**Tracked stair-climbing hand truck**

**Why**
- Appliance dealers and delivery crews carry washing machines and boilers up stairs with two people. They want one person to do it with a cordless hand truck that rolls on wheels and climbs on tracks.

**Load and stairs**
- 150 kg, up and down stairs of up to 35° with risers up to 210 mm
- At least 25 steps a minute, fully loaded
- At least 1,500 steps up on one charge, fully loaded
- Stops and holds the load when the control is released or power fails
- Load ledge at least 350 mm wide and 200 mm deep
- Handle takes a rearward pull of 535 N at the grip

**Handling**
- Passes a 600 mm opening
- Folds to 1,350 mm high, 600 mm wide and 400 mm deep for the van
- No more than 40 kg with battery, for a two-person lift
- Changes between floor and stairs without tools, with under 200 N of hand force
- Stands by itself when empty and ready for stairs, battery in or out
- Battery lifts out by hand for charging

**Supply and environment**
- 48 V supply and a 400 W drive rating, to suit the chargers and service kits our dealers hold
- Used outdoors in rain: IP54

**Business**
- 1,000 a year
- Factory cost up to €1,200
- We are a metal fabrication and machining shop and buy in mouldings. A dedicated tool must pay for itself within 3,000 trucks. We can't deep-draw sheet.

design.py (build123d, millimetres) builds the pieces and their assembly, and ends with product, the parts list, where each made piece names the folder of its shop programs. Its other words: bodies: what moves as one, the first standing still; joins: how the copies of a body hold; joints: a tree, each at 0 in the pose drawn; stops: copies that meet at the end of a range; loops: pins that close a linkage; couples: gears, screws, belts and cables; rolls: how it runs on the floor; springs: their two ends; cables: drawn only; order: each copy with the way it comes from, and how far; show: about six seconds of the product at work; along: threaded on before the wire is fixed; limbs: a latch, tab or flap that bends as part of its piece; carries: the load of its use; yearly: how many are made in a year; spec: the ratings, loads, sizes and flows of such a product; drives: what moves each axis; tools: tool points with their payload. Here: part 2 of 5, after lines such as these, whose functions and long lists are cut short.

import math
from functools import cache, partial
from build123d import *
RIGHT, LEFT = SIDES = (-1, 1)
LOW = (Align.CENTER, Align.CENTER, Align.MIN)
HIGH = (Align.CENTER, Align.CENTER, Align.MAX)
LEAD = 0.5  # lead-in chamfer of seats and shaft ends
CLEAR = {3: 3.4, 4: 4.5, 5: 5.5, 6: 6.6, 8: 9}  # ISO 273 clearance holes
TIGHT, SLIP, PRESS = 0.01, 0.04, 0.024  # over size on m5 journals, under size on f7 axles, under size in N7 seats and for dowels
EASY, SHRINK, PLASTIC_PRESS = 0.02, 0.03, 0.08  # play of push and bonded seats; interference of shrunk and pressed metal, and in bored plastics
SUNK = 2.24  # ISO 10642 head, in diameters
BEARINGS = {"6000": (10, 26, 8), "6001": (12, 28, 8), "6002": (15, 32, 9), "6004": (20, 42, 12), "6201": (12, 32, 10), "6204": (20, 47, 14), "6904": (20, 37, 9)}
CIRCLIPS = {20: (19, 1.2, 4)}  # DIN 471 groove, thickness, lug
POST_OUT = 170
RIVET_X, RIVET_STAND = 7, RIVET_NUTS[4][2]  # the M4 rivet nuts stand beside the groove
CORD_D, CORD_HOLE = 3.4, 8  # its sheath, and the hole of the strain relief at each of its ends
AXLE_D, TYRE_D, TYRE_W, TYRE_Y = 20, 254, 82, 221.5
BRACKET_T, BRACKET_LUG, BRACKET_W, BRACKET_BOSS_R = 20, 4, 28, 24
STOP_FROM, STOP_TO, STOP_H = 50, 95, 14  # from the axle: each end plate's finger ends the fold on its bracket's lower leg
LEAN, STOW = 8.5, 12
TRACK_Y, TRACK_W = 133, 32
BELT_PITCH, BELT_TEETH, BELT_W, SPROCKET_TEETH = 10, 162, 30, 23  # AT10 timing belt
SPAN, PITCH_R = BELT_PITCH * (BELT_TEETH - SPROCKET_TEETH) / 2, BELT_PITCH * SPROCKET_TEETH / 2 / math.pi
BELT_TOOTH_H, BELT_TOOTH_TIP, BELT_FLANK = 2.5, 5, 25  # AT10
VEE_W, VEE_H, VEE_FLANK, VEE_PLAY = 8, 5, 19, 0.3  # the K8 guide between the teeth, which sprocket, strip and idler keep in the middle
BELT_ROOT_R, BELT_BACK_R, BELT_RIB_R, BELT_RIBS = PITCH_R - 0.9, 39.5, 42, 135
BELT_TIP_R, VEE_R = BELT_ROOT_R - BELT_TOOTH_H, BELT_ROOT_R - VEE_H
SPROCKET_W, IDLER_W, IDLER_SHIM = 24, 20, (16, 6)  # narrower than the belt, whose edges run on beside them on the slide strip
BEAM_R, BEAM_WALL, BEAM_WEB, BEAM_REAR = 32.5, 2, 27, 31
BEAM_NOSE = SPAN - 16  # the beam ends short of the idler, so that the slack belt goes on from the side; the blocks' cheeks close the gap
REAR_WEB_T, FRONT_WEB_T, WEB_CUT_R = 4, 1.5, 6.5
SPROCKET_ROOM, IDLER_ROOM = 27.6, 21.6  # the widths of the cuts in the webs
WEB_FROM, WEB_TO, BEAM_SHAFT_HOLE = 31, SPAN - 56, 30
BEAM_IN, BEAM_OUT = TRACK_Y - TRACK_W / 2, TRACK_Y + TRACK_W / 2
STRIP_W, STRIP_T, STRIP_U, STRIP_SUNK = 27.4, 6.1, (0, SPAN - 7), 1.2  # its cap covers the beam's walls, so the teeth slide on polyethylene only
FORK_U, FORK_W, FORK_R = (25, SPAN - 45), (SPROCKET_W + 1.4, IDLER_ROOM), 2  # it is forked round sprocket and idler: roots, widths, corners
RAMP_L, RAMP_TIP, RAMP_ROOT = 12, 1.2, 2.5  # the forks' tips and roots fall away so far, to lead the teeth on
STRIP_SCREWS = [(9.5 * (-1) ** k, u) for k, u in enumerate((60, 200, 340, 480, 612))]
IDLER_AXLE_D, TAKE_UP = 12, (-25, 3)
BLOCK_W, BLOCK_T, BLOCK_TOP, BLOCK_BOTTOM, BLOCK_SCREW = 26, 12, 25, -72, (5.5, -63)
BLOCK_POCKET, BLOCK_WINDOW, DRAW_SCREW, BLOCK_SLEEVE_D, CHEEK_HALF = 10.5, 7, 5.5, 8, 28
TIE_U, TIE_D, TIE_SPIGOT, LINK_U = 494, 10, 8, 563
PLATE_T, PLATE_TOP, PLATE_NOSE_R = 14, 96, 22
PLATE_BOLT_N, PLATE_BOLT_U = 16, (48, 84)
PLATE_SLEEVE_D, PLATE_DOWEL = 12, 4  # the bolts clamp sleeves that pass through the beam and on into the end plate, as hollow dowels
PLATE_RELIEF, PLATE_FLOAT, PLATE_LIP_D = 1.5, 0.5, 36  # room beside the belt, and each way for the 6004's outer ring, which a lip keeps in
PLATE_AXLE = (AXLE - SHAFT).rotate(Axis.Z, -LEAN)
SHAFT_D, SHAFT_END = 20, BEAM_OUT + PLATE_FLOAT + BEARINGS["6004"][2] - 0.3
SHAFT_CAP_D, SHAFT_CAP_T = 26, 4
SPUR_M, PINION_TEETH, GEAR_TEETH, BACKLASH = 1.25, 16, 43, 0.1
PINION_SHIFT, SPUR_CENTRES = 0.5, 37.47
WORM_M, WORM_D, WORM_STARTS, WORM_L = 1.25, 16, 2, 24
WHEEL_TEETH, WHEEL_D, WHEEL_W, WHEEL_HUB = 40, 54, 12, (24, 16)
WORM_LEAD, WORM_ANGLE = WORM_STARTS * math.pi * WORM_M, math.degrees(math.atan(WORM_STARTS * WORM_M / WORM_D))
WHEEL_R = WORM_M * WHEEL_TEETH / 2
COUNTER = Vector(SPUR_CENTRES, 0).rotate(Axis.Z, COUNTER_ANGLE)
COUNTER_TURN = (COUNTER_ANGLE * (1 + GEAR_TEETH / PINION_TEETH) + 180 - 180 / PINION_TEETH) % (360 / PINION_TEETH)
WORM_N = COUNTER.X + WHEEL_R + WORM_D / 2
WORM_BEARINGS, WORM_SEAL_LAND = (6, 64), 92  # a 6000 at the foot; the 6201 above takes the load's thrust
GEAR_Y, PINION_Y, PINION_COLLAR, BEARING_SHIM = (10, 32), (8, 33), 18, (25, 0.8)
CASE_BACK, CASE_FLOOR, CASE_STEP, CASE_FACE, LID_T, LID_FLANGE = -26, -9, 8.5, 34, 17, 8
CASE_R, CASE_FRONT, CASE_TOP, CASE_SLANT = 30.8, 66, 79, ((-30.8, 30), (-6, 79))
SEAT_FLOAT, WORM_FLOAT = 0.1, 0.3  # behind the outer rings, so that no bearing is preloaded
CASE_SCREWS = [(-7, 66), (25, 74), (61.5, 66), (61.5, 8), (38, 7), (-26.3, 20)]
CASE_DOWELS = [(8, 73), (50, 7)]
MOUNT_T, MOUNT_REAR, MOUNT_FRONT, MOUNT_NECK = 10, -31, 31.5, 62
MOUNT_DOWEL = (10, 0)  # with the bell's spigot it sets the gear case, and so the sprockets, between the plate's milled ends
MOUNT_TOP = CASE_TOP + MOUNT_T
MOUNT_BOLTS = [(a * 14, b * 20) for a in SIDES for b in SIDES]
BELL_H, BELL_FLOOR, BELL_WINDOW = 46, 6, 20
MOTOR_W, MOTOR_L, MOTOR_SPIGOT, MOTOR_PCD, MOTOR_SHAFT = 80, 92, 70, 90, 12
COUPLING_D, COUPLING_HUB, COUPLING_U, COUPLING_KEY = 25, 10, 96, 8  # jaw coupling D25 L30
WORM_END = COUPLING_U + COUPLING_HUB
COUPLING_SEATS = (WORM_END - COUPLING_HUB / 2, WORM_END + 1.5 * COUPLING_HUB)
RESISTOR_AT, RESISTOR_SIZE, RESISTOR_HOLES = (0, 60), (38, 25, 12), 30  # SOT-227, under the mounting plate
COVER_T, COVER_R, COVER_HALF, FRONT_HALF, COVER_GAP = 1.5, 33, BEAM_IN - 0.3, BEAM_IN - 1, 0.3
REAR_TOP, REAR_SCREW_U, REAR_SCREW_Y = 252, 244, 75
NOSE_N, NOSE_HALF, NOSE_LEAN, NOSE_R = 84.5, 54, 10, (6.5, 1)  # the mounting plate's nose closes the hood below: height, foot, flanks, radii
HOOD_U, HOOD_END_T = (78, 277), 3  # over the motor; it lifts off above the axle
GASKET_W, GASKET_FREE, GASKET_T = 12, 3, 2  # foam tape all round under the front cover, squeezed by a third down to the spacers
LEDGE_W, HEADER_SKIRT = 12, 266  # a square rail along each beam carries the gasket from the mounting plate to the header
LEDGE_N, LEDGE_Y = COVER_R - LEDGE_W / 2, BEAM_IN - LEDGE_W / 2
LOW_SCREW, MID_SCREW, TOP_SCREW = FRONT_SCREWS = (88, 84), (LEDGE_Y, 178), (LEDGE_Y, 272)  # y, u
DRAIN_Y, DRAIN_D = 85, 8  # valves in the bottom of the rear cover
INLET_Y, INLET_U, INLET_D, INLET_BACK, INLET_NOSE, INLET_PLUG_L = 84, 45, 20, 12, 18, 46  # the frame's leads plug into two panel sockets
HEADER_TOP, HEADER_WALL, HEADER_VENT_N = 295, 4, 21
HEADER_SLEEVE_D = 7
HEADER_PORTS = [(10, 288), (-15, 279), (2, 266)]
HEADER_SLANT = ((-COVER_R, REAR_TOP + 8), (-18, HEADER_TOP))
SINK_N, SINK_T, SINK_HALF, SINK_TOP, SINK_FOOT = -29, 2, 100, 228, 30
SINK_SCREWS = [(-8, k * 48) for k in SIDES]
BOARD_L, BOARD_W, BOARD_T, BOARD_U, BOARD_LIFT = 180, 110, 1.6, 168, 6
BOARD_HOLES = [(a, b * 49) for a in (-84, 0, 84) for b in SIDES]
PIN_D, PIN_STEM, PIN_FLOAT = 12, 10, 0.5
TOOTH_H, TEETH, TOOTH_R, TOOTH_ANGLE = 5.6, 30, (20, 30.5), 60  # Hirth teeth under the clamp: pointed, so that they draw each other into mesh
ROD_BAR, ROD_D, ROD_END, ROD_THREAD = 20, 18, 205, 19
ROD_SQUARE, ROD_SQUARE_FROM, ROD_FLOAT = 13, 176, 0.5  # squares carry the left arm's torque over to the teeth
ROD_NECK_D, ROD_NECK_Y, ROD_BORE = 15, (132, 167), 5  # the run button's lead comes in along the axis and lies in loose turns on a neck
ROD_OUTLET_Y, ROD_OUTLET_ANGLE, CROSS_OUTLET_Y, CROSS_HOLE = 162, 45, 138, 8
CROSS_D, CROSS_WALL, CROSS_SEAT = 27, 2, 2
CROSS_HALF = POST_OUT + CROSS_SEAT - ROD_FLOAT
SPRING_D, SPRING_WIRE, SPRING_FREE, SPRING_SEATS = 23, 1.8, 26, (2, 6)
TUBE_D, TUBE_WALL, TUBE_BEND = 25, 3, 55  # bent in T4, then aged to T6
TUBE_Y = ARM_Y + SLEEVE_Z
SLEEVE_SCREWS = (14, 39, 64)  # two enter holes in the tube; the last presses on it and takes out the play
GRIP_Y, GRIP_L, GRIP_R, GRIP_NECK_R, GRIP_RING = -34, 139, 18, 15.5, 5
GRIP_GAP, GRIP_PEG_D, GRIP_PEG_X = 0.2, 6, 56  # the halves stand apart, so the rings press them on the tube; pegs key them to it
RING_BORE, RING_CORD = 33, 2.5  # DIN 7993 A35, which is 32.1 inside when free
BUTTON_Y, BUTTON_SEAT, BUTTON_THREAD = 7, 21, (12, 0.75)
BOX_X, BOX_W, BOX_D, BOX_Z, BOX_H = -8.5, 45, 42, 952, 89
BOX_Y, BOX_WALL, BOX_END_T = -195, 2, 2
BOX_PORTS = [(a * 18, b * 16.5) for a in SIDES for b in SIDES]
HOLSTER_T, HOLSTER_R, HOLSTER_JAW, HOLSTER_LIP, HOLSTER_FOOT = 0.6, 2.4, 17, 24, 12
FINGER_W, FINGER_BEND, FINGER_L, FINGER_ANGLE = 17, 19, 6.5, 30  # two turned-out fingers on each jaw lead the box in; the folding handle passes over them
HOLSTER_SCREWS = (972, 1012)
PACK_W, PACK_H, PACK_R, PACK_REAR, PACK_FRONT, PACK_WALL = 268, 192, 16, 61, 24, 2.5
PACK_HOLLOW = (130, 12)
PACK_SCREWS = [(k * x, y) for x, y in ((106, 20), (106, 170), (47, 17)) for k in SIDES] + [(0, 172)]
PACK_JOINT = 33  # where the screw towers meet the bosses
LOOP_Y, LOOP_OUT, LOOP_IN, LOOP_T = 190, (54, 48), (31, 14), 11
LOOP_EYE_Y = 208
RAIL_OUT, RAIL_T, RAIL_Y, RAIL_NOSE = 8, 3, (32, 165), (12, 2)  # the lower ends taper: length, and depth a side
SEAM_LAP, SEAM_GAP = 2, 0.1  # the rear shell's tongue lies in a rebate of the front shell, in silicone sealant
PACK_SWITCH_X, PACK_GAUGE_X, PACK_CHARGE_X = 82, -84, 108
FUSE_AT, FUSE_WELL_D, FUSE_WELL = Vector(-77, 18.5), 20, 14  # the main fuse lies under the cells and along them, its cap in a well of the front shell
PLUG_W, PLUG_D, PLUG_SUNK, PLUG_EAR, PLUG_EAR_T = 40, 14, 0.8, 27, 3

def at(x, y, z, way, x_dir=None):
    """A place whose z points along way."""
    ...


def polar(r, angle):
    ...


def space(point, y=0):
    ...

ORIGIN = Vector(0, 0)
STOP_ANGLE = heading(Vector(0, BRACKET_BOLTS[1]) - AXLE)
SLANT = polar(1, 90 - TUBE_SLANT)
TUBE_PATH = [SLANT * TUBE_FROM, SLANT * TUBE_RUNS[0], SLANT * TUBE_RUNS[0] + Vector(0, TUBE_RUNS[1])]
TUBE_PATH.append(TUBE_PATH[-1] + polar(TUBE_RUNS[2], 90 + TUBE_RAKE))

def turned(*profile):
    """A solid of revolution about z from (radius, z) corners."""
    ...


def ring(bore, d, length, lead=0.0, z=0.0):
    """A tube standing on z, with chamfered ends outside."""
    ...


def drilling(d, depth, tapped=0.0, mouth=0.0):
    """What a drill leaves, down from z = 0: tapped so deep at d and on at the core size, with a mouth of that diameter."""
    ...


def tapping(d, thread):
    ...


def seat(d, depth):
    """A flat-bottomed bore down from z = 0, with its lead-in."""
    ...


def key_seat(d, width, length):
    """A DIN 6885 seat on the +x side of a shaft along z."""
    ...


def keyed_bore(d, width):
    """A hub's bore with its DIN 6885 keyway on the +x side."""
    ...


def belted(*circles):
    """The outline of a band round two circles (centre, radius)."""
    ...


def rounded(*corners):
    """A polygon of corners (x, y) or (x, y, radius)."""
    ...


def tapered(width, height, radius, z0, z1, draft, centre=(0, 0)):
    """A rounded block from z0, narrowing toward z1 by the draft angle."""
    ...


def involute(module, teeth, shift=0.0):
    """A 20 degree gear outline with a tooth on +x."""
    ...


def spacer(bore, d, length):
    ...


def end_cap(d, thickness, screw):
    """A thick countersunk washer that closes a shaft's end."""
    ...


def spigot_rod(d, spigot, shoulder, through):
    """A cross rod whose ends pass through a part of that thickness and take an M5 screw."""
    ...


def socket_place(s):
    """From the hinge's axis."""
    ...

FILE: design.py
def handle_holes():
    """(place on the tube's skin, diameter), from the hinge's axis."""
    holes = [(socket_place(s) * at(-TUBE_D / 2, 0, z, (-1, 0, 0)), 6.2) for s in SIDES for z in SLEEVE_SCREWS[:2]]
    on_top_bar = lambda y, k: at(TUBE_PATH[-1].X, y, TUBE_PATH[-1].Y + k * TUBE_D / 2, (0, 0, k))
    holes += [(on_top_bar(GRIP_Y + end * GRIP_PEG_X, k), GRIP_PEG_D) for end in SIDES for k in SIDES]
    return holes + [(on_top_bar(BUTTON_Y, -1), BUTTON_THREAD[0] + 1.5)]


def make_handle():
    corners = [space(p, -TUBE_Y) for p in TUBE_PATH] + [space(p, TUBE_Y) for p in TUBE_PATH[::-1]]
    with BuildPart() as handle:
        with BuildLine() as path:
            FilletPolyline(*map(tuple, corners), radius=TUBE_BEND)
        with BuildSketch(Plane(corners[0], z_dir=space(SLANT))):
            Circle(TUBE_D / 2)
            Circle(TUBE_D / 2 - TUBE_WALL, mode=Mode.SUBTRACT)
        sweep(path=path.wire())
        for place, d in handle_holes():
            with Locations(place):
                Cylinder(d / 2, TUBE_D / 1.5, mode=Mode.SUBTRACT)
    return handle.part


ROD_BEND = Vector(0, 0, -ROD_OUTLET_Y - ROD_NECK_D / 2 / math.tan(math.radians(ROD_OUTLET_ANGLE)))
ROD_OUTLET = Pos(ROD_BEND) * Rot(0, ROD_OUTLET_ANGLE, 0)
ROD_HOLES = [(at(0, 0, -ROD_END, (0, 0, -1)), ROD_END + ROD_BEND.Z + 3), (ROD_OUTLET * Pos(0, 0, 14), 13.8)]  # the lead's way in and out: place, depth


def make_hinge_rod():
    """z runs to the right, where the clamping lever draws the rod's shoulder against the hinge plate."""
    r, bar, shoulder, thread = (ROD_D - SLIP) / 2, ROD_BAR / 2, POST_OUT + CROSS_SEAT, ROD_END + ROD_THREAD
    with BuildPart() as rod:
        add(turned((0, -ROD_END), (r - LEAD, -ROD_END), (r, LEAD - ROD_END), (r, -CROSS_HALF), (bar, -CROSS_HALF), (bar, shoulder), (r, shoulder),
                   (r, ROD_END - LEAD), (r - LEAD, ROD_END), (3.9, ROD_END), (3.9, ROD_END + 3), (5, ROD_END + 3), (5, thread - 1), (4, thread), (0, thread)))
        for k in SIDES:
            with BuildSketch(Plane.XY.offset(k * ROD_SQUARE_FROM)):
                Circle(bar)
                Rectangle(ROD_SQUARE, ROD_SQUARE, mode=Mode.SUBTRACT)
            extrude(amount=k * (ROD_END - ROD_SQUARE_FROM), mode=Mode.SUBTRACT)
        add(ring(ROD_NECK_D, ROD_BAR + 1, ROD_NECK_Y[1] - ROD_NECK_Y[0], z=-ROD_NECK_Y[1]), mode=Mode.SUBTRACT)
        for place, depth in ROD_HOLES:
            with Locations(place):
                add(drilling(ROD_BORE, depth), mode=Mode.SUBTRACT)
    return rod.part


def make_cross_tube():
    with BuildPart() as tube:
        Cylinder(CROSS_D / 2, 2 * CROSS_HALF)
        Cylinder(CROSS_D / 2 - CROSS_WALL, 2 * CROSS_HALF, mode=Mode.SUBTRACT)
        with Locations(at(0, 0, -CROSS_OUTLET_Y, (1, 0, 0))):
            Cylinder(CROSS_HOLE / 2, CROSS_D, align=LOW, mode=Mode.SUBTRACT)
    return tube.part


def make_release_spring():
    with BuildPart() as spring:
        add(ring(SPRING_D - 2 * SPRING_WIRE, SPRING_D, sum(SPRING_SEATS) + TOOTH_H))
    return spring.part


def grip_skin():
    """The grip's outside along x: a barrel between two collars, each with a groove for its ring."""
    end, neck = GRIP_L / 2, GRIP_L / 2 - 15
    with BuildPart() as skin:
        with BuildSketch():
            with BuildLine():
                ThreePointArc((-neck, GRIP_NECK_R), (0, GRIP_R), (neck, GRIP_NECK_R))
                for k in SIDES:
                    ThreePointArc((k * neck, GRIP_NECK_R), (k * (neck + 3.5), GRIP_NECK_R + 0.5), (k * (neck + 6), GRIP_R - 0.6))
                    Polyline((k * (neck + 6), GRIP_R - 0.6), (k * (end - 2), GRIP_R - 0.6), (k * (end - 0.4), GRIP_R - 2.2), (k * end, 0))
                Line((-end, 0), (end, 0))
            make_face()
            with Locations(*[(k * (end - GRIP_RING), (RING_BORE + RING_CORD) / 2) for k in SIDES]):
                Circle(RING_CORD / 2, mode=Mode.SUBTRACT)
        revolve(axis=Axis.X)
    return skin.part


def grip_room():
    r, span = TUBE_D / 2, 34
    with BuildPart() as room:
        with BuildSketch():
            with BuildLine():
                ThreePointArc((-span, r + 1.3), (0, GRIP_R - 3), (span, r + 1.3))
                Polyline((span, r + 1.3), (span + 1, r), (GRIP_L, r), (GRIP_L, 0), (-GRIP_L, 0), (-GRIP_L, r), (-span - 1, r), (-span, r + 1.3))
            make_face()
        revolve(axis=Axis.X)
    return room.part


def peg_cores():
    """The pegs are hollow down to the wall, so that the grip does not sink over them."""
    with BuildPart() as cores:
        with Locations(*[(k * GRIP_PEG_X, 0, TUBE_D / 2 - TUBE_WALL - 1) for k in SIDES]):
            Cone(GRIP_PEG_D / 4 + 0.1, GRIP_PEG_D / 4, TUBE_WALL + 2, align=LOW)
    return cores.part


def grip_moulding(button):
    with BuildPart() as grip:
        add(grip_skin())
        if button:
            with Locations((BUTTON_Y - GRIP_Y, 0, 0)):
                Cone(10.5, 8.5, BUTTON_SEAT, align=LOW)
                Cone(5.2, 5.45, BUTTON_SEAT, align=LOW, mode=Mode.SUBTRACT)
        add(grip_room(), mode=Mode.SUBTRACT)
        with Locations(*[(k * GRIP_PEG_X, 0, TUBE_D / 2 - TUBE_WALL) for k in SIDES]):
            Cone(GRIP_PEG_D / 2 - 0.1, GRIP_PEG_D / 2 - 0.03, TUBE_WALL + 1, align=LOW)
        add(peg_cores(), mode=Mode.SUBTRACT)
        split(bisect_by=Plane.XY.offset(GRIP_GAP / 2), keep=Keep.TOP)
    return grip.part


def make_grip(button):
    with BuildPart() as grip:
        add(grip_moulding(button))
        if button:
            with Locations((BUTTON_Y - GRIP_Y, 0, 0)):
                Cylinder(BUTTON_THREAD[0] / 2, BUTTON_SEAT, align=LOW, mode=Mode.SUBTRACT)
    return grip.part


# Wired control

def box_section():
    with BuildSketch() as section:
        RectangleRounded(BOX_W, BOX_D, 4.5)
        RectangleRounded(BOX_W - 2 * BOX_WALL, BOX_D - 2 * BOX_WALL, 2.5, mode=Mode.SUBTRACT)
        with Locations(*BOX_PORTS):
            Circle(3.2)
            Circle(1.25, mode=Mode.SUBTRACT)  # screw ports
    return section.sketch


def make_control_box():
    with BuildPart() as box:
        with BuildSketch():
            add(box_section())
        extrude(amount=BOX_H)
        with BuildSketch(Plane.XZ.offset(BOX_D / 2)), Locations((0, BOX_H / 2)):
            RectangleRounded(22, 28.5, 1)  # cut-out of a 31 x 25 rocker switch
        extrude(amount=-BOX_WALL, mode=Mode.SUBTRACT)
    return box.part


def make_box_end(lead):
    with BuildPart() as end:
        with BuildSketch():
            RectangleRounded(BOX_W - 0.4, BOX_D - 0.4, 4.3)
            with Locations(*BOX_PORTS):
                Circle(1.6, mode=Mode.SUBTRACT)
            if lead:
                Circle(CORD_HOLE / 2, mode=Mode.SUBTRACT)
        extrude(amount=BOX_END_T)
    return end.part


HOLSTER_HALF, HOLSTER_SLOT = BOX_W / 2 - 0.1 + HOLSTER_T, (12, 4, 51, 40)  # the jaws pinch the box; slot: from the back, width, height, length
FINGER_FEET = (HOLSTER_FOOT, BOX_H - FINGER_W)


def finger_section(k):
    t, r, root = HOLSTER_T, HOLSTER_R, HOLSTER_JAW - 1
    bend, way = Vector(HOLSTER_HALF, FINGER_BEND), polar(FINGER_L, 90 - FINGER_ANGLE)
    inside, tip = bend + Vector(-t, t * math.tan(math.radians(FINGER_ANGLE / 2))), bend + way + polar(t, 180 - FINGER_ANGLE)
    corners = [(bend.X, root), (bend.X, bend.Y, r), (bend.X + way.X, bend.Y + way.Y), (tip.X, tip.Y), (inside.X, inside.Y, r + t), (inside.X, root)]
    return rounded(*[(k * c[0], *c[1:]) for c in corners])


def make_holster():
    """A spring clip: x along the upright's face, y up, z outward."""
    t, r, half = HOLSTER_T, HOLSTER_R, HOLSTER_HALF
    with BuildPart() as holster:
        with BuildSketch(Plane.XZ.offset(-HOLSTER_FOOT)):
            add(rounded((-half, HOLSTER_JAW), (-half, 0, r + t), (half, 0, r + t), (half, HOLSTER_JAW), (half - t, HOLSTER_JAW), (half - t, t, r), (t - half, t, r), (t - half, HOLSTER_JAW)))
        extrude(amount=BOX_H - HOLSTER_FOOT, dir=(0, 1, 0))
        with BuildSketch(*[Plane.XZ.offset(-y) for y in FINGER_FEET]):
            for k in SIDES:
                add(finger_section(k))
        extrude(amount=FINGER_W, dir=(0, 1, 0))
        with BuildSketch(Plane.YZ):
            add(rounded((HOLSTER_FOOT + 1, 0), (-BOX_END_T - t, 0, r + t), (-BOX_END_T - t, HOLSTER_JAW), (-BOX_END_T, HOLSTER_JAW), (-BOX_END_T, t, r), (HOLSTER_FOOT + 1, t)))
        extrude(amount=HOLSTER_LIP / 2, both=True)
        with Locations(*[(RIVET_X - BOX_X, z - BOX_Z, 0) for z in HOLSTER_SCREWS]):
            Cylinder(CLEAR[4] / 2, 4 * t, mode=Mode.SUBTRACT)
        with BuildSketch(Plane.YZ), Locations((HOLSTER_SLOT[2], HOLSTER_SLOT[0])):
            SlotOverall(HOLSTER_SLOT[3], HOLSTER_SLOT[1])
        extrude(amount=BOX_W, both=True, mode=Mode.SUBTRACT)
    return holster.part


# Tracks: flat pieces have x along n, y along u and z to the right

def belt_places(count):
    """Places at even steps along the belt's cords, each with its x pointing out of the loop."""
    half, places = BELT_PITCH * BELT_TEETH / 2, []
    for k in range(count):
        back, along = divmod(2 * half * k / count, half)
        turn = Rot(0, 0, math.degrees(max(along - SPAN, 0) / PITCH_R))
        places.append(Pos(0, SPAN * back) * Rot(0, 0, 180 * back) * Pos(0, min(along, SPAN)) * turn)
    return places


def vee_section(play=0.0):
    """The belt's guide, or with play its groove, as (radius, across) corners; it is carried on into the belt's back."""
    lean = math.tan(math.radians(VEE_FLANK))
    half = lambda r: VEE_W / 2 + play - lean * (BELT_ROOT_R - r)
    return [(r, k * half(r)) for r, k in ((BELT_ROOT_R + 1, -1), (BELT_ROOT_R + 1, 1), (VEE_R - 2 * play, 1), (VEE_R - 2 * play, -1))]


def belt_tooth(root, play=0.0, corner=0.6):
    """An AT10 tooth on +x from that radius outward, or with play its gap."""
    half = lambda r: BELT_TOOTH_TIP / 2 + play + math.tan(math.radians(BELT_FLANK)) * (r - BELT_TIP_R)
    top = BELT_ROOT_R + 0.3
    return rounded((root, -half(root), corner), (top, -half(top)), (top, half(top)), (root, half(root), corner))


def make_belt():
    """The bought track: an endless timing belt on steel cords, with nylon-faced teeth, a guide, and a ribbed rubber tread."""
    with BuildPart() as belt:
        with BuildSketch():
            add(belted((ORIGIN, BELT_BACK_R), ((0, SPAN), BELT_BACK_R)))
            add(belted((ORIGIN, BELT_ROOT_R), ((0, SPAN), BELT_ROOT_R)), mode=Mode.SUBTRACT)
            with Locations(*belt_places(BELT_RIBS)):
                Polygon((BELT_BACK_R - 1, -4.6), (BELT_RIB_R, -3.4), (BELT_RIB_R, 3.4), (BELT_BACK_R - 1, 4.6), align=None)
            with Locations(*belt_places(BELT_TEETH)):
                add(belt_tooth(BELT_TIP_R))
        extrude(amount=BELT_W / 2, both=True)
        with BuildSketch(Plane.XZ):
            Polygon(*vee_section(), align=None)
        sweep(path=belted((ORIGIN, BELT_ROOT_R), ((0, SPAN), BELT_ROOT_R)).wire())
    return belt.part


def beam_section():
    """Across the beam: two side walls and two webs; the walls' rear edges carry the slide strip."""
    with BuildSketch() as section:
        with Locations(((BEAM_R - BEAM_REAR) / 2, 0)):
            Rectangle(BEAM_R + BEAM_REAR, TRACK_W)
        with Locations(((REAR_WEB_T - FRONT_WEB_T) / 2, 0)):
            RectangleRounded(2 * BEAM_WEB - REAR_WEB_T - FRONT_WEB_T, TRACK_W - 2 * BEAM_WALL, 0.2, mode=Mode.SUBTRACT)
        with Locations((BEAM_WEB + 10, 0), (-BEAM_WEB - 10, 0)):
            RectangleRounded(20, TRACK_W - 2 * BEAM_WALL, 0.2, mode=Mode.SUBTRACT)
    return section.sketch


def beam_outline():
    return belted((ORIGIN, BEAM_R), ((0, BEAM_NOSE), BEAM_R))


PLATE_BOLTS = [(k * PLATE_BOLT_N, u) for u in PLATE_BOLT_U for k in SIDES]
PLATE_SEATS = [(p, PLATE_SLEEVE_D + loose) for p, loose in zip(PLATE_BOLTS, (0, 0.3, 0.3, 0))]  # two sleeves, corner to corner, locate the plate
BEAM_HOLES = [(p, HEADER_SLEEVE_D + 0.1) for p in HEADER_PORTS] + [((0, TIE_U), TIE_SPIGOT + 0.1)]
BEAM_HOLES += [((k * BLOCK_SCREW[0], SPAN + BLOCK_SCREW[1]), BLOCK_SLEEVE_D + 0.1) for k in SIDES]


def take_up_slot(width, ends=TAKE_UP):
    return belted(((0, ends[0]), width / 2), ((0, ends[1]), width / 2))


def make_beam():
    with BuildPart() as beam:
        with BuildSketch(Plane.XZ.offset(BEAM_R + 1)):
            add(beam_section())
        extrude(amount=-BEAM_NOSE - 2 * BEAM_R - 2)
        with BuildSketch():
            add(beam_outline())
            for point, d in BEAM_HOLES + [(p, PLATE_SLEEVE_D) for p in PLATE_BOLTS] + [((0, 0), BEAM_SHAFT_HOLE), ((0, LINK_U), PIN_STEM)]:
                with Locations(point):
                    Circle(d / 2, mode=Mode.SUBTRACT)
            with Locations((0, SPAN)):
                add(take_up_slot(IDLER_SHIM[0] + 0.2), mode=Mode.SUBTRACT)
        extrude(amount=TRACK_W, both=True, mode=Mode.INTERSECT)
        with BuildSketch(Plane.YZ):
            for u, width in ((WEB_FROM - 50, SPROCKET_ROOM), (WEB_TO + 50, IDLER_ROOM)):
                with Locations((u, 0)):
                    RectangleRounded(100, width, WEB_CUT_R)  # the webs end short of sprocket and idler
        extrude(amount=BEAM_R, both=True, mode=Mode.SUBTRACT)
        with Locations(*[at(-BEAM_WEB, u, z, (1, 0, 0)) for z, u in STRIP_SCREWS]):
            Cylinder(2, REAR_WEB_T, align=LOW, mode=Mode.SUBTRACT)  # M4
    return beam.part


def make_plate_sleeve():
    return spacer(CLEAR[6], PLATE_SLEEVE_D - SLIP, TRACK_W + PLATE_DOWEL)


def make_header_sleeve():
    return spacer(CLEAR[4], HEADER_SLEEVE_D, TRACK_W)


def make_block_sleeve():
    """Goes through both walls: it takes the belt's pull, and keeps the block screws from pinching the beam's open end."""
    return spacer(CLEAR[5], BLOCK_SLEEVE_D, TRACK_W)


def strip_section():
    """Across the strip, y rising from the beam's web: a foot between the walls, a cap on them, and the guide's groove."""
    with BuildSketch() as section:
        Rectangle(STRIP_W, STRIP_T, align=(Align.CENTER, Align.MIN))
        with Locations((0, STRIP_T)):
            Rectangle(TRACK_W, BEAM_WEB + STRIP_T - BEAM_REAR, align=(Align.CENTER, Align.MAX))
        Polygon(*[(across, r - BEAM_WEB) for r, across in vee_section(VEE_PLAY)[::-1]], align=None, mode=Mode.SUBTRACT)
    return section.sketch


STRIP_MOUTH = SUNK * 4 + 2 * STRIP_SUNK
FORKS = list(zip(STRIP_U, FORK_U, FORK_W, (1, -1)))  # tip, root, width, and the way to the strip's middle


def make_slide_strip():
    with BuildPart() as strip:
        with BuildSketch(Plane.XZ.offset(-STRIP_U[1])):
            add(strip_section())
        extrude(amount=STRIP_U[1] - STRIP_U[0], dir=(0, -1, 0))
        for tip, root, width, way in FORKS:
            with BuildSketch(), Locations((0, tip)):
                RectangleRounded(width, 2 * abs(root - tip), FORK_R)
            extrude(amount=STRIP_T, mode=Mode.SUBTRACT)
            for end, drop, across in ((tip, RAMP_TIP, TRACK_W), (root, RAMP_ROOT, width)):
                with BuildSketch(Plane.YZ), Locations((end + way * RAMP_L, STRIP_T)):
                    run_out = RAMP_L + FORK_R
                    Polygon(*[(0, 0), (-way * run_out, 0), (-way * run_out, -drop * run_out / RAMP_L)][::way], align=None)
                extrude(amount=across / 2, both=True, mode=Mode.SUBTRACT)
        with Locations(*[(*p, STRIP_T) for p in STRIP_SCREWS]):
            add(drilling(CLEAR[4], STRIP_T + 1, mouth=STRIP_MOUTH), mode=Mode.SUBTRACT)
    return strip.part


SPROCKET_R, IDLER_R, IDLER_SEAT = BELT_ROOT_R - 0.03, BELT_TIP_R - 0.03, BEARINGS["6001"][2] + 0.2


def sprocket_outline():
    with BuildSketch() as outline:
        Circle(SPROCKET_R)
        with PolarLocations(0, SPROCKET_TEETH):
            add(belt_tooth(BELT_TIP_R - 0.8, 0.15, 2.05), mode=Mode.SUBTRACT)
    return outline.sketch


SPROCKET_HOLE, SPROCKET_HOLES = 12, [polar(21, 30 + 60 * k) for k in range(6)]


def make_sprocket():
    with BuildPart() as sprocket:
        with BuildSketch():
            add(sprocket_outline())
            add(keyed_bore(SHAFT_D, 6), mode=Mode.SUBTRACT)
            with Locations(*SPROCKET_HOLES):
                Circle(SPROCKET_HOLE / 2, mode=Mode.SUBTRACT)
        extrude(amount=SPROCKET_W / 2, both=True)
        add(turned(*vee_section(VEE_PLAY)), mode=Mode.SUBTRACT)
        with Locations(*[at(0, 0, k * SPROCKET_W / 2, (0, 0, k)) for k in SIDES]):
            add(seat(SHAFT_D, 1), mode=Mode.SUBTRACT)
    return sprocket.part


def make_idler():
    d = BEARINGS["6001"][1]
    with BuildPart() as idler:
        add(ring(d - 5, 2 * IDLER_R, IDLER_W, LEAD, -IDLER_W / 2))
        add(turned(*vee_section(VEE_PLAY)), mode=Mode.SUBTRACT)
        with Locations(*[at(0, 0, k * IDLER_W / 2, (0, 0, k)) for k in SIDES]):
            add(seat(d - PLASTIC_PRESS, IDLER_SEAT), mode=Mode.SUBTRACT)
    return idler.part


def make_idler_axle():
    half = TRACK_W / 2 + BLOCK_POCKET - 0.5
    with BuildPart() as axle:
        add(ring(0, IDLER_AXLE_D - SLIP, 2 * half, LEAD, -half))
        with Locations(*[at(0, 0, k * (TRACK_W / 2 + DRAW_SCREW), (0, 1, 0)) for k in SIDES]):
            Cylinder(2.5, IDLER_AXLE_D + 2, mode=Mode.SUBTRACT)  # M5, for the draw screws
    return axle.part


def block_outline():
    half = BLOCK_W / 2
    return rounded((-half, BLOCK_BOTTOM, 3), (half, BLOCK_BOTTOM, 3), (half, BLOCK_TOP, 8), (-half, BLOCK_TOP, 8))


def cheek_outline():
    """The crescent that carries the beam's wall on round the idler."""
    with BuildSketch() as outline:
        Circle(BEAM_R)
        Rectangle(2 * CHEEK_HALF, BEAM_R, align=(Align.CENTER, Align.MIN), mode=Mode.INTERSECT)
        with Locations((0, BEAM_NOSE - SPAN)):
            Circle(BEAM_R + 0.2, mode=Mode.SUBTRACT)
    return outline.sketch


def make_tension_block():
    with BuildPart() as block:
        with BuildSketch():
            add(block_outline())
            add(take_up_slot(BLOCK_WINDOW, (TAKE_UP[0], TAKE_UP[1] + 2)), mode=Mode.SUBTRACT)
        extrude(amount=BLOCK_T)
        with BuildSketch():
            add(take_up_slot(IDLER_AXLE_D + 0.2))
        extrude(amount=BLOCK_POCKET, mode=Mode.SUBTRACT)
        with BuildSketch():
            add(cheek_outline())
        extrude(amount=-BEAM_WALL)
        with Locations(at(0, 0, DRAW_SCREW, (0, 1, 0))):
            Cylinder(CLEAR[5] / 2, BLOCK_TOP, align=LOW, mode=Mode.SUBTRACT)
        with Locations((*BLOCK_SCREW, BLOCK_T)):
            add(drilling(CLEAR[5], BLOCK_T + 1, mouth=SUNK * 5), mode=Mode.SUBTRACT)
        with Locations((-BLOCK_SCREW[0], BLOCK_SCREW[1], 0)):
            Cylinder(2.5, BLOCK_T, align=LOW, mode=Mode.SUBTRACT)  # M5, for the screw from the block opposite
    return block.part


def make_tie_rod():
    return spigot_rod(TIE_D, TIE_SPIGOT, BEAM_IN, TRACK_W)


def end_plate_outline():
    """The bearing's carrier, with a nose on the wheel axle and a finger that lies on the bracket's lower leg when the tracks are stowed."""
    land, back = BRACKET_W / 2, BRACKET_W / 2 + STOP_H
    with BuildSketch() as outline:
        add(belted((ORIGIN, BEAM_R), (PLATE_AXLE, PLATE_NOSE_R)))
        add(rounded((-BEAM_R, 0), (BEAM_R, 0), tuple(PLATE_AXLE)[:2], (PLATE_AXLE.X + 14, PLATE_AXLE.Y + 16), (BEAM_R, PLATE_TOP, 5), (-BEAM_R, PLATE_TOP, 3)))
        with Locations(Pos(PLATE_AXLE) * Rot(0, 0, STOP_ANGLE + STOW - LEAN)):
            add(rounded((0, 0), (12, -18), (STOP_FROM, land, 10), (STOP_TO, land, 2), (STOP_TO, back, 6), (30, back + 12, 40), (-60, back + 13)))
    return outline.sketch

def make_end_plate(s):
    """The 6004 floats in its bore, since the gear case's bearings locate the shaft."""
    with BuildPart() as plate:
        with BuildSketch():
            add(end_plate_outline())
            for point, hole in [(ORIGIN, PLATE_LIP_D), (PLATE_AXLE, AXLE_D + 3)] + [(p, CLEAR[6]) for p in PLATE_BOLTS]:
                with Locations(point):
                    Circle(hole / 2, mode=Mode.SUBTRACT)
        extrude(amount=PLATE_T)
        with BuildSketch():
            add(end_plate_outline())
            add(beam_outline(), mode=Mode.SUBTRACT)
        extrude(amount=PLATE_RELIEF, mode=Mode.SUBTRACT)
        for point, d, depth in [((0, 0), BEARINGS["6004"][1] + EASY, BEARINGS["6004"][2] + 2 * PLATE_FLOAT)] + [(p, d, PLATE_DOWEL) for p, d in PLATE_SEATS]:
            with Locations(at(*point, 0, (0, 0, -1))):
                add(seat(d, depth), mode=Mode.SUBTRACT)
        if s == LEFT:
            mirror(about=Plane.XY, mode=Mode.REPLACE)
    return plate.part


# Gearing

SHAFT_CLIPS = [SPROCKET_W / 2 - TRACK_Y, CASE_FLOOR + BEARING_SHIM[1], GEAR_Y[0] - 1.2, GEAR_Y[1], TRACK_Y - SPROCKET_W / 2 - 1.2]  # y of each circlip's right face
SHAFT_MIDDLE = (-CASE_FACE - LID_T - 1, 1 - CASE_BACK)  # the m5 length, through the gear case; sprockets and end plates push on by hand
SHAFT_KEYS = [-TRACK_Y, sum(GEAR_Y) / 2, TRACK_Y]


def make_drive_shaft():
    groove, width, _ = CIRCLIPS[SHAFT_D]
    with BuildPart() as shaft:
        add(ring(0, SHAFT_D - EASY, 2 * SHAFT_END, 1, -SHAFT_END))
        add(ring(0, SHAFT_D + TIGHT, SHAFT_MIDDLE[1] - SHAFT_MIDDLE[0], z=SHAFT_MIDDLE[0]))
        with Locations(*[(0, 0, -y - width - 0.05) for y in SHAFT_CLIPS]):
            add(ring(groove, SHAFT_D + 1, width + 0.1), mode=Mode.SUBTRACT)
        with Locations(*[(0, 0, -y) for y in SHAFT_KEYS]):
            add(key_seat(SHAFT_D, 6, 20), mode=Mode.SUBTRACT)
        with Locations(*[at(0, 0, k * SHAFT_END, (0, 0, k)) for k in SIDES]):
            add(tapping(6, 14), mode=Mode.SUBTRACT)
    return shaft.part


def make_sprocket_spacer():
    return spacer(SHAFT_D + 0.1, SHAFT_CAP_D, (TRACK_W - SPROCKET_W) / 2 + PLATE_FLOAT)


def make_shaft_cap():
    return end_cap(SHAFT_CAP_D, SHAFT_CAP_T, 6)


def make_output_gear():
    with BuildPart() as gear:
        with BuildSketch():
            add(involute(SPUR_M, GEAR_TEETH))
            add(keyed_bore(SHAFT_D, 6), mode=Mode.SUBTRACT)
        extrude(amount=GEAR_Y[1] - GEAR_Y[0])
    return gear.part


COUNTER_ENDS = (-CASE_FACE - BEARINGS["6002"][2], -CASE_FLOOR + BEARINGS["6002"][2])


def make_countershaft():
    r, (low, high) = BEARINGS["6002"][0] / 2, COUNTER_ENDS
    with BuildPart() as shaft:
        add(ring(0, 2 * r + TIGHT, high - low, LEAD, low))
        add(ring(0, PINION_COLLAR, CASE_FACE - PINION_Y[1] + 1, z=-CASE_FACE))
        with BuildSketch(Plane.XY.offset(-PINION_Y[1])):
            add(involute(SPUR_M, PINION_TEETH, PINION_SHIFT))
        extrude(amount=PINION_Y[1] - PINION_Y[0])
        with Locations((0, 0, 1)):
            add(key_seat(2 * r, 5, 12), mode=Mode.SUBTRACT)
    return shaft.part


WORM_ROOT_R, WORM_TIP_R = WORM_D / 2 - 1.2 * WORM_M, WORM_D / 2 + WORM_M


def make_worm_wheel():
    """The bought, throated wheel, shrunk on hot and keyed; a tooth stands on +x."""
    # Its hobbed gaps are drawn as the worm's thread, tilted by the lead angle and widened
    centres, hob = WHEEL_R + WORM_D / 2, WORM_TIP_R + 0.2 * WORM_M
    with BuildPart() as wheel:
        add(ring(0, WHEEL_D, WHEEL_W, LEAD, -WHEEL_W / 2))
        with BuildSketch(Plane.XZ), Locations((centres, 0)):
            Circle(WORM_D / 2 - WORM_M)
        revolve(axis=Axis.Z, mode=Mode.SUBTRACT)
        with PolarLocations(centres, WHEEL_TEETH, start_angle=180 / WHEEL_TEETH), Locations(Rot(90 - WORM_ANGLE, 0, 0)):
            add(turned((5, -2.1), (WORM_D / 2, -1.2), (hob, -0.6), (hob, 0.6), (WORM_D / 2, 1.2), (5, 2.1)), mode=Mode.SUBTRACT)
        Cylinder(WHEEL_HUB[0] / 2, WHEEL_HUB[1])
        with BuildSketch():
            add(keyed_bore(BEARINGS["6002"][0] - SHRINK, 5))
        extrude(amount=WHEEL_HUB[1], both=True, mode=Mode.SUBTRACT)
    return wheel.part


def make_worm():
    """The bought, ground worm with two right-hand starts; z is u. Below the thread nothing is thicker than its root, so it screws in past the wheel."""
    bore, foot, w = BEARINGS["6201"][0], (BEARINGS["6000"][0] - EASY) / 2, BEARINGS["6000"][2]
    r, easy, neck, mid, pitch = (bore + TIGHT) / 2, (bore - EASY) / 2, WORM_ROOT_R - 0.1, COUNTER.Y, WORM_LEAD / WORM_STARTS
    low, first, last, phase = WORM_BEARINGS[0], mid - WORM_L / 2, mid + WORM_L / 2, math.radians(COUNTER_TURN) * WHEEL_R % pitch
    half = lambda radius: pitch / 4 + (radius - WORM_D / 2) * math.tan(math.radians(20))
    with BuildPart() as groove:
        with BuildSketch(Plane.XZ):
            Polygon(*[(x, k * half(x)) for x, k in ((WORM_ROOT_R, -1), (WORM_TIP_R + 0.5, -1), (WORM_TIP_R + 0.5, 1), (WORM_ROOT_R, 1))], align=None)
        sweep(path=Edge.make_helix(WORM_LEAD, WORM_LEAD, WORM_D / 2), is_frenet=True)
    with BuildPart() as worm:
        add(turned((0, low), (foot - LEAD, low), (foot, low + LEAD), (foot, low + w), (neck, low + w), (neck, first),
                   (WORM_TIP_R, first + 1.5), (WORM_TIP_R, last - 1.5), (neck, last), (neck, WORM_BEARINGS[1] - 3), (PINION_COLLAR / 2 - 1, WORM_BEARINGS[1] - 2), (PINION_COLLAR / 2 - 1, WORM_BEARINGS[1]),
                   (r, WORM_BEARINGS[1]), (r, WORM_SEAL_LAND), (easy, WORM_SEAL_LAND), (easy, WORM_END - LEAD), (easy - LEAD, WORM_END), (0, WORM_END)))
        for k in range(-6, 3):
            with Locations((0, 0, mid + phase + k * pitch)):
                add(groove.part, mode=Mode.SUBTRACT)
        with Locations((0, 0, COUPLING_SEATS[0])):
            add(key_seat(bore, 4, COUPLING_KEY), mode=Mode.SUBTRACT)
    return worm.part


def case_outline():
    with BuildSketch() as outline:
        Circle(CASE_R)
        add(rounded((-CASE_R, 0), (CASE_FRONT, 0, 4), (CASE_FRONT, CASE_TOP, 4), (*CASE_SLANT[1], 8), (*CASE_SLANT[0], 20)))
    return outline.sketch


def case_room(output_r):
    with BuildSketch() as room:
        Circle(output_r)
        with Locations(COUNTER):
            Circle(WHEEL_D / 2 + 1.2)
    return room.sketch


CASE_ROOMS = ((20, CASE_FLOOR), (28.8, CASE_STEP))  # radius round the output shaft, and the floor's y
WORM_BORE, WORM_RELIEF = CASE_TOP - WORM_BEARINGS[0] - BEARINGS["6000"][2], 21  # depth to the foot bearing's seat; the room under its inner ring


def shaft_seats():
    """Seats for the countershaft's and the output's bearings, and the output's seal behind, down from z = 0."""
    with BuildPart() as seats:
        add(seat(BEARINGS["6904"][1] + EASY, BEARINGS["6904"][2] + SEAT_FLOAT))
        Cylinder(17.5, LID_T, align=HIGH)  # 20 x 35 x 7 seal
        with Locations(COUNTER):
            add(seat(BEARINGS["6002"][1] + EASY, BEARINGS["6002"][2] + SEAT_FLOAT))
            Cylinder(13, BEARINGS["6002"][2] + 1, align=HIGH)
    return seats.part


def make_gear_case():
    """z is to the right, so the open face is at -CASE_FACE."""
    with BuildPart() as case:
        with BuildSketch(Plane.XY.offset(-CASE_FACE)):
            add(case_outline())
        extrude(amount=CASE_FACE - CASE_BACK)
        for r, floor in CASE_ROOMS:
            with BuildSketch(Plane.XY.offset(-CASE_FACE)):
                add(case_room(r))
            extrude(amount=CASE_FACE - floor, mode=Mode.SUBTRACT)
        with Locations((0, 0, -CASE_FLOOR)):
            add(mirror(shaft_seats(), Plane.XY, mode=Mode.PRIVATE), mode=Mode.SUBTRACT)
        with Locations(at(WORM_N, CASE_TOP, 0, (0, 1, 0), (1, 0, 0))):
            add(seat(BEARINGS["6201"][1] + EASY, WORM_BORE), mode=Mode.SUBTRACT)
            with Locations((0, 0, -WORM_BORE)):
                add(seat(BEARINGS["6000"][1] + EASY, BEARINGS["6000"][2]), mode=Mode.SUBTRACT)
                Cylinder(WORM_RELIEF / 2, BEARINGS["6000"][2] + 2, align=HIGH, mode=Mode.SUBTRACT)
            with Locations(*MOUNT_BOLTS):
                add(tapping(6, 11), mode=Mode.SUBTRACT)
        with Locations(at(MOUNT_DOWEL[0], CASE_TOP, -MOUNT_DOWEL[1], (0, 1, 0))):
            add(drilling(4 - PRESS, 8), mode=Mode.SUBTRACT)
        with Locations(*[at(*p, -CASE_FACE, (0, 0, -1)) for p in CASE_SCREWS]):
            add(tapping(4, 9), mode=Mode.SUBTRACT)
        with Locations(*[at(*p, -CASE_FACE, (0, 0, -1)) for p in CASE_DOWELS]):
            add(drilling(4 - PRESS, 8), mode=Mode.SUBTRACT)
    return case.part


def lid_boss():
    return belted((ORIGIN, 23), (COUNTER, 20))


def make_case_lid():
    with BuildPart() as lid:
        with BuildSketch():
            add(case_outline())
        extrude(amount=-LID_FLANGE)
        with BuildSketch():
            add(lid_boss())
        extrude(amount=-LID_T)
        add(shaft_seats(), mode=Mode.SUBTRACT)
        with Locations(*CASE_SCREWS):
            Cylinder(CLEAR[4] / 2, LID_FLANGE, align=HIGH, mode=Mode.SUBTRACT)
        with Locations(*CASE_DOWELS):
            Cylinder(2.01, LID_FLANGE, align=HIGH, mode=Mode.SUBTRACT)
    return lid.part


# Drive housing: plates across the tracks have x along n, y to the left and z along u

def hood_edge(off, half):
    """The corners of the line that lies so far outside the mounting plate's nose, from side to side."""
    foot = NOSE_HALF + off * math.tan(math.radians(45 - NOSE_LEAN / 2))
    top = foot - (NOSE_N - COVER_R) * math.tan(math.radians(NOSE_LEAN))
    corners = [(COVER_R + off, half), (COVER_R + off, foot, NOSE_R[0] - off), (NOSE_N + off, top, NOSE_R[1] + off)]
    return [(c[0], -c[1], *c[2:]) for c in corners] + corners[::-1]


def hood_section(off, thickness, half):
    return rounded(*hood_edge(off + thickness, half), *hood_edge(off, half)[::-1])


def mount_outline(half=BEAM_IN):
    """Beside the nose its front edge stands back for the rear cover's ears."""
    with BuildSketch() as outline:
        add(rounded((MOUNT_REAR, -half), (MOUNT_FRONT, -half), (MOUNT_FRONT, -MOUNT_NECK), *hood_edge(0, MOUNT_NECK), (MOUNT_FRONT, MOUNT_NECK), (MOUNT_FRONT, half), (MOUNT_REAR, half)))
        for y, length in ((-75, 36), (INLET_Y, 20)):
            with Locations((-1, y)):
                RectangleRounded(40, length, 6, mode=Mode.SUBTRACT)  # cable ways
    return outline.sketch


RESISTOR_SCREWS = [(RESISTOR_AT[0] + k * RESISTOR_HOLES / 2, RESISTOR_AT[1]) for k in SIDES]


MOUNT_EDGE_HOLES = [(at(n, s * BEAM_IN, MOUNT_T / 2, (0, s, 0)), 6, 17) for s in SIDES for n in (-PLATE_BOLT_N, PLATE_BOLT_N)]
MOUNT_EDGE_HOLES += [(at(MOUNT_FRONT, s * LOW_SCREW[0], LOW_SCREW[1] - CASE_TOP, (1, 0, 0)), 4, 8.5) for s in SIDES]
LEDGE_FEET = [(LEDGE_N, s * LEDGE_Y) for s in SIDES]


def make_mounting_plate():
    with BuildPart() as plate:
        with BuildSketch():
            add(mount_outline())
            with Locations((WORM_N, 0)), Locations(*MOUNT_BOLTS):
                Circle(CLEAR[6] / 2, mode=Mode.SUBTRACT)
            with Locations(MOUNT_DOWEL):
                Circle(2.01, mode=Mode.SUBTRACT)
            with Locations(*LEDGE_FEET):
                Circle(CLEAR[4] / 2, mode=Mode.SUBTRACT)
            with Locations(*SINK_SCREWS):
                Circle(2.5, mode=Mode.SUBTRACT)  # M5
            with Locations(*RESISTOR_SCREWS):
                Circle(2, mode=Mode.SUBTRACT)  # M4
        extrude(amount=MOUNT_T)
        with Locations((WORM_N, 0, MOUNT_T)):
            add(seat(BEARINGS["6201"][1] + EASY, MOUNT_T), mode=Mode.SUBTRACT)  # the bell's spigot
        for place, d, thread in MOUNT_EDGE_HOLES:
            with Locations(place):
                add(tapping(d, thread), mode=Mode.SUBTRACT)
    return plate.part


BELL_SPIGOT = MOUNT_TOP - WORM_BEARINGS[1] - BEARINGS["6201"][2] - WORM_FLOAT
BELL_WINDOWS = [at(*tuple(polar(MOTOR_W / 2, a))[:2], BELL_FLOOR + BELL_WINDOW / 2 + 2, polar(1, a)) for a in (-90, 0, 90)]


def make_motor_bell():
    """Carries the motor and the worm's seal; its spigot centres it in the case and backs the upper bearing."""
    with BuildPart() as bell:
        with BuildSketch():
            RectangleRounded(MOTOR_W, MOTOR_W, 6)
        extrude(amount=BELL_H)
        add(ring(0, BEARINGS["6201"][1] - SLIP, BELL_SPIGOT + 1, LEAD, -BELL_SPIGOT))
        with Locations((0, 0, BELL_H)):
            add(seat(MOTOR_SPIGOT, BELL_H - BELL_FLOOR), mode=Mode.SUBTRACT)  # the motor's 70 spigot
            with PolarLocations(MOTOR_PCD / 2, 4, start_angle=45):
                add(tapping(5, 11), mode=Mode.SUBTRACT)
        Cylinder(11, 2 * BELL_H, mode=Mode.SUBTRACT)  # 12 x 22 x 7 seal
        with Locations(*MOUNT_BOLTS):
            Cylinder(CLEAR[6] / 2, BELL_FLOOR, align=LOW, mode=Mode.SUBTRACT)
        with Locations(*BELL_WINDOWS):
            Cylinder(BELL_WINDOW / 2, MOTOR_W / 4, align=HIGH, mode=Mode.SUBTRACT)  # to reach the set screw and watch the jaws go in
    return bell.part


def header_section():
    """The housing's top: a skirt for each cover, and three screw ports."""
    (n0, u0), (n1, top), w = *HEADER_SLANT, HEADER_WALL
    lap, skirt, front = n0 + COVER_T, REAR_SCREW_U - 8, HEADER_SKIRT
    with BuildSketch() as section:
        add(rounded((lap, skirt), (lap, REAR_TOP + 0.3), (n0, REAR_TOP + 0.3), (n0, u0, 8), (n1, top, 10), (COVER_R, top, 4), (COVER_R, front), (COVER_R - w, front),
                    (COVER_R - w, top - w, 1), (n1 + 2, top - w, 7), (lap + w, u0 + 1, 5), (lap + w, skirt)))
        (a, _), (b, bu), (c, cu) = HEADER_PORTS
        add(belted(((c, cu), 1.3), ((c, top - 2), 1.3)))
        add(belted(((b, bu), 1.5), ((b - 7, bu + 3), 1.5)))
        add(belted(((a, top - 7), 1.5), ((a, top - 2), 1.5)))
        with Locations(*HEADER_PORTS):
            Circle(4.2)
            Circle(1.65, mode=Mode.SUBTRACT)
    return section.sketch


HEADER_HOLES = [(at(COVER_T - COVER_R, REAR_SCREW_U, k * REAR_SCREW_Y, (-1, 0, 0)), 4) for k in (-1, 0, 1)]
HEADER_HOLES += [(at(HEADER_VENT_N, HEADER_TOP, 0, (0, 1, 0)), 5)]
HEADER_PASSES = [(at(COVER_R, TOP_SCREW[1], k * TOP_SCREW[0], (1, 0, 0)), CLEAR[4]) for k in SIDES]


def make_header():
    with BuildPart() as header:
        with BuildSketch():
            add(header_section())
        extrude(amount=BEAM_IN, both=True)
        with Locations(*[(*p, k * (BEAM_IN - 7.5)) for p in HEADER_PORTS for k in SIDES]):
            Cylinder(2, 15, mode=Mode.SUBTRACT)  # M4
        for place, d in HEADER_HOLES + HEADER_PASSES:
            with Locations(place):
                Cylinder(d / 2, HEADER_WALL + 0.5, align=HIGH, mode=Mode.SUBTRACT)
    return header.part


CASE_SLOT = (CASE_BACK - COVER_GAP, CASE_FACE + LID_FLANGE + COVER_GAP)  # where the gear case stands out of the covers
EAR_CUTS = [(*CASE_SLOT, 0), (-MOUNT_NECK - COVER_GAP, MOUNT_NECK + COVER_GAP, CASE_TOP - COVER_GAP)]  # from y, to y, upward from u
EAR_TOP = MOUNT_TOP - COVER_GAP
DRAINS = [at(0, -COVER_R, k * DRAIN_Y, (0, -1, 0)) for k in SIDES]


def make_rear_cover():
    """Down the back, round the drive shaft, and up to the mounting plate in two ears that carry the sockets."""
    r, t = COVER_R, COVER_T
    with BuildPart() as cover:
        with BuildSketch():
            with BuildLine():
                for a in (r, r - t):
                    Line((-a, REAR_TOP), (-a, 0))
                    ThreePointArc((-a, 0), (0, -a), (a, 0))
                    Line((a, 0), (a, EAR_TOP))
                Line((-r, REAR_TOP), (t - r, REAR_TOP))
                Line((r, EAR_TOP), (r - t, EAR_TOP))
            make_face()
        extrude(amount=COVER_HALF, both=True)
        for right, left, u in EAR_CUTS:
            with Locations((r, u, -left)):
                Box(4 * t, MOUNT_TOP, left - right, align=(Align.CENTER, Align.MIN, Align.MIN), mode=Mode.SUBTRACT)
        with Locations(*[at(-r, REAR_SCREW_U, k * REAR_SCREW_Y, (1, 0, 0)) for k in (-1, 0, 1)], *[at(r, LOW_SCREW[1], k * LOW_SCREW[0], (1, 0, 0)) for k in SIDES]):
            Cylinder(CLEAR[4] / 2, 4 * t, mode=Mode.SUBTRACT)
        with Locations(*[at(r, INLET_U, k * INLET_Y, (1, 0, 0)) for k in SIDES]):
            Cylinder(INLET_D / 2 + 0.2, 4 * t, mode=Mode.SUBTRACT)
        with Locations(*DRAINS):
            Cylinder(DRAIN_D / 2, 4 * t, mode=Mode.SUBTRACT)
    return cover.part


def front_screws(*screws):
    """Places on the gasket's land, right side first."""
    return [at(COVER_R, s * y, u, (1, 0, 0)) for s in SIDES for y, u in screws]


def make_front_cover():
    """A top hat over motor and controller; its flanks lean, so that they too come down on the gasket."""
    with BuildPart() as cover:
        with BuildSketch(Plane.XY.offset(HOOD_U[0])):
            add(hood_section(GASKET_T, COVER_T, FRONT_HALF))
        extrude(amount=HOOD_U[1] - HOOD_U[0], dir=(0, 0, 1))
        with Locations(*front_screws(*FRONT_SCREWS)):
            Cylinder(CLEAR[4] / 2, 2 * (GASKET_T + COVER_T), align=LOW, mode=Mode.SUBTRACT)
    return cover.part


def hood_end_outline():
    base, (top, half, r) = COVER_R + GASKET_T, hood_edge(GASKET_T + COVER_T, FRONT_HALF)[3]
    return rounded((base, -MOUNT_NECK), (top, -half, r), (top, half, r), (base, MOUNT_NECK))


def make_hood_end():
    """Welded all along its seam to the front cover's upper end; its lower edge lies on the gasket."""
    with BuildPart() as end:
        with BuildSketch():
            add(hood_end_outline())
        extrude(amount=HOOD_END_T, dir=(0, 0, 1))
    return end.part


LEDGE_L, LEDGE_STEP = TOP_SCREW[1] + LEDGE_W / 2 - MOUNT_TOP, HEADER_SKIRT - COVER_GAP - MOUNT_TOP
LEDGE_HOLES = [(at(LEDGE_W / 2 - back, 0, u - MOUNT_TOP, (1, 0, 0)), LEDGE_W - back) for back, u in ((0, MID_SCREW[1]), (HEADER_WALL, TOP_SCREW[1]))]  # place, depth


def make_cover_rail():
    """Stands on the mounting plate; its upper end is rebated and lies behind the header's skirt."""
    with BuildPart() as rail:
        Box(LEDGE_W, LEDGE_W, LEDGE_L, align=LOW)
        with Locations((LEDGE_W / 2, 0, LEDGE_STEP)):
            Box(2 * HEADER_WALL, LEDGE_W, LEDGE_L, align=LOW, mode=Mode.SUBTRACT)
        with Locations(at(0, 0, 0, (0, 0, -1))):
            add(tapping(4, 12), mode=Mode.SUBTRACT)
        for place, depth in LEDGE_HOLES:
            with Locations(place):
                Cylinder(2, depth, align=HIGH, mode=Mode.SUBTRACT)  # M4
    return rail.part


STANDOFF_HOLE = 4.2


def make_controller_plate():
    t, n = SINK_T, SINK_N
    with BuildPart() as plate:
        with BuildSketch(Plane.XZ):
            add(rounded((n, SINK_TOP), (n, MOUNT_TOP, 2 * t + 1), (n + SINK_FOOT, MOUNT_TOP), (n + SINK_FOOT, MOUNT_TOP + t), (n + t, MOUNT_TOP + t, t + 1), (n + t, SINK_TOP)))
        extrude(amount=SINK_HALF, both=True)
        with Locations(*[(*p, MOUNT_TOP) for p in SINK_SCREWS]):
            Cylinder(CLEAR[5] / 2, t, align=LOW, mode=Mode.SUBTRACT)
        with Locations(*[at(n, y, BOARD_U + u, (1, 0, 0)) for y, u in BOARD_HOLES]):
            Cylinder(STANDOFF_HOLE / 2, t, align=LOW, mode=Mode.SUBTRACT)
    return plate.part


def make_controller_board():
    with BuildPart() as board:
        with BuildSketch():
            Rectangle(BOARD_L, BOARD_W)
            with Locations(*BOARD_HOLES):
                Circle(1.6, mode=Mode.SUBTRACT)
        extrude(amount=BOARD_T)
    return board.part


# Battery

def shell_body(depth, inset):
    """One half of the case from the seam to that depth; the deep half's sides curve in toward its back."""
    deep = depth == PACK_REAR
    rows = [(0, 0), (0.5, 3.5 if deep else 0.3), (1, 11 if deep else 0.6)]
    with BuildPart() as body:
        for f, curve in rows:
            z = f * (depth - inset)
            with BuildSketch(Plane.XY.offset(z)), Locations((0, PACK_H / 2)):
                RectangleRounded(PACK_W - 2 * (curve + inset), PACK_H - 2 * (inset + z * math.tan(math.radians(1.5))), PACK_R - inset)
        loft()
        fillet(body.faces().sort_by(Axis.Z)[-1].edges(), 6 - inset)
        if deep:
            width, sag = PACK_HOLLOW
            radius = (width**2 / 4 + sag**2) / (2 * sag)
            with Locations(at(0, PACK_H / 2, depth - sag + radius, (0, 1, 0), (0, 0, 1))):
                Cylinder(radius + inset, 2 * PACK_H, mode=Mode.SUBTRACT)
    return body.part


def loop_body(inset):
    """Half of the carrying handle."""
    top = LOOP_T - inset
    with BuildPart() as loop:
        for (a, b), y, way, mode in ((LOOP_OUT, LOOP_Y, -1, Mode.ADD), (LOOP_IN, LOOP_EYE_Y, 1, Mode.SUBTRACT)):
            for z in (0, top):
                with BuildSketch(Plane.XY.offset(z)), Locations((0, y)):
                    Ellipse(a + way * (inset + z / 12), b + way * (inset + z / 12))
            loft(ruled=True, mode=mode)
        split(bisect_by=Plane.XZ.offset(-(PACK_H - 2 * inset - 2)), keep=Keep.BOTTOM)
    return loop.part


PACK_NOTCHES = [(PACK_SWITCH_X, PACK_H, 19.2, 13), (PACK_GAUGE_X, PACK_H, 30, 16), (0, 0, PLUG_W, PLUG_D)]  # x, y, width, depth over both halves
PACK_PORTS = [(PACK_CHARGE_X, PACK_H, 8)]  # x, y, diameter
FUSE_PANEL = Vector(-FUSE_AT.X, FUSE_AT.Y, PACK_FRONT - FUSE_WELL)  # the well's floor, in the front shell


def seam_openings():
    with BuildPart() as openings:
        for x, y, width, across in PACK_NOTCHES:
            with BuildSketch(Plane.XZ.offset(-y)), Locations((x, 0)):
                Polygon(*[(k * w, z) for k in SIDES for w, z in ((width / 2, k * across / 2), (width / 2 + 0.15, 0), (width / 2, -k * across / 2))], align=None)
            extrude(amount=2 * PACK_WALL, both=True)
        for x, y, d in PACK_PORTS:
            with Locations(at(x, y, 0, (0, 1, 0))):
                Cylinder(d / 2, 4 * PACK_WALL)
    return openings.part


def seam_outline(inset):
    """The case's outline in the seam, so far inside its skin."""
    with BuildSketch() as outline:
        with Locations((0, PACK_H / 2)):
            RectangleRounded(PACK_W - 2 * inset, PACK_H - 2 * inset, PACK_R - inset)
        with Locations((0, LOOP_Y)):
            Ellipse(LOOP_OUT[0] - inset, LOOP_OUT[1] - inset)
        with Locations((0, LOOP_EYE_Y)):
            Ellipse(LOOP_IN[0] + inset, LOOP_IN[1] + inset, mode=Mode.SUBTRACT)
    return outline.sketch


def battery_shell(depth):
    """What both halves share: wall, handle, side rails, the lapped seam and the notches in it."""
    (nose, thinner), foot = RAIL_NOSE, RAIL_Y[0]
    with BuildPart() as rails:
        for k in SIDES:
            add(tapered(RAIL_OUT + 4, RAIL_Y[1] - foot, 2, 0, RAIL_T, 1, (k * (PACK_W + RAIL_OUT - 4) / 2, sum(RAIL_Y) / 2)))
        with BuildSketch(Plane.YZ):
            Polygon((foot, RAIL_T - thinner), (foot + nose, RAIL_T), (foot, RAIL_T), align=None)
        extrude(amount=PACK_W, both=True, mode=Mode.SUBTRACT)
    with BuildPart() as shell:
        add(shell_body(depth, 0))
        add(loop_body(0))
        add(rails.part)
        add(shell_body(depth, PACK_WALL), mode=Mode.SUBTRACT)
        add(loop_body(PACK_WALL), mode=Mode.SUBTRACT)
        if depth == PACK_REAR:
            with BuildSketch():
                add(seam_outline(PACK_WALL / 2))
                add(seam_outline(PACK_WALL - SEAM_GAP), mode=Mode.SUBTRACT)
                for x, y, width, *_ in PACK_NOTCHES + PACK_PORTS:
                    with Locations((x, y)):
                        Rectangle(width + 1, 4 * PACK_WALL, mode=Mode.SUBTRACT)
            extrude(amount=-SEAM_LAP)
        else:
            extrude(seam_outline(PACK_WALL / 2 - SEAM_GAP), amount=SEAM_LAP + SEAM_GAP, mode=Mode.SUBTRACT)
        add(seam_openings(), mode=Mode.SUBTRACT)
    return shell.part


def pack_floor(x):
    """The depth of the rear shell's floor at x."""
    width, sag = PACK_HOLLOW
    return PACK_REAR - PACK_WALL - sag * max(1 - (2 * x / width) ** 2, 0)


def make_battery_rear():
    with BuildPart() as shell:
        add(battery_shell(PACK_REAR))
        for x, y in PACK_SCREWS:
            with Locations((x, y, PACK_JOINT)):
                Cone(3.5, 3.9, pack_floor(x) + 1.2 - PACK_JOINT, align=LOW)
                Cone(1.45, 1.25, pack_floor(x) - 1 - PACK_JOINT, align=LOW, mode=Mode.SUBTRACT)
    return shell.part
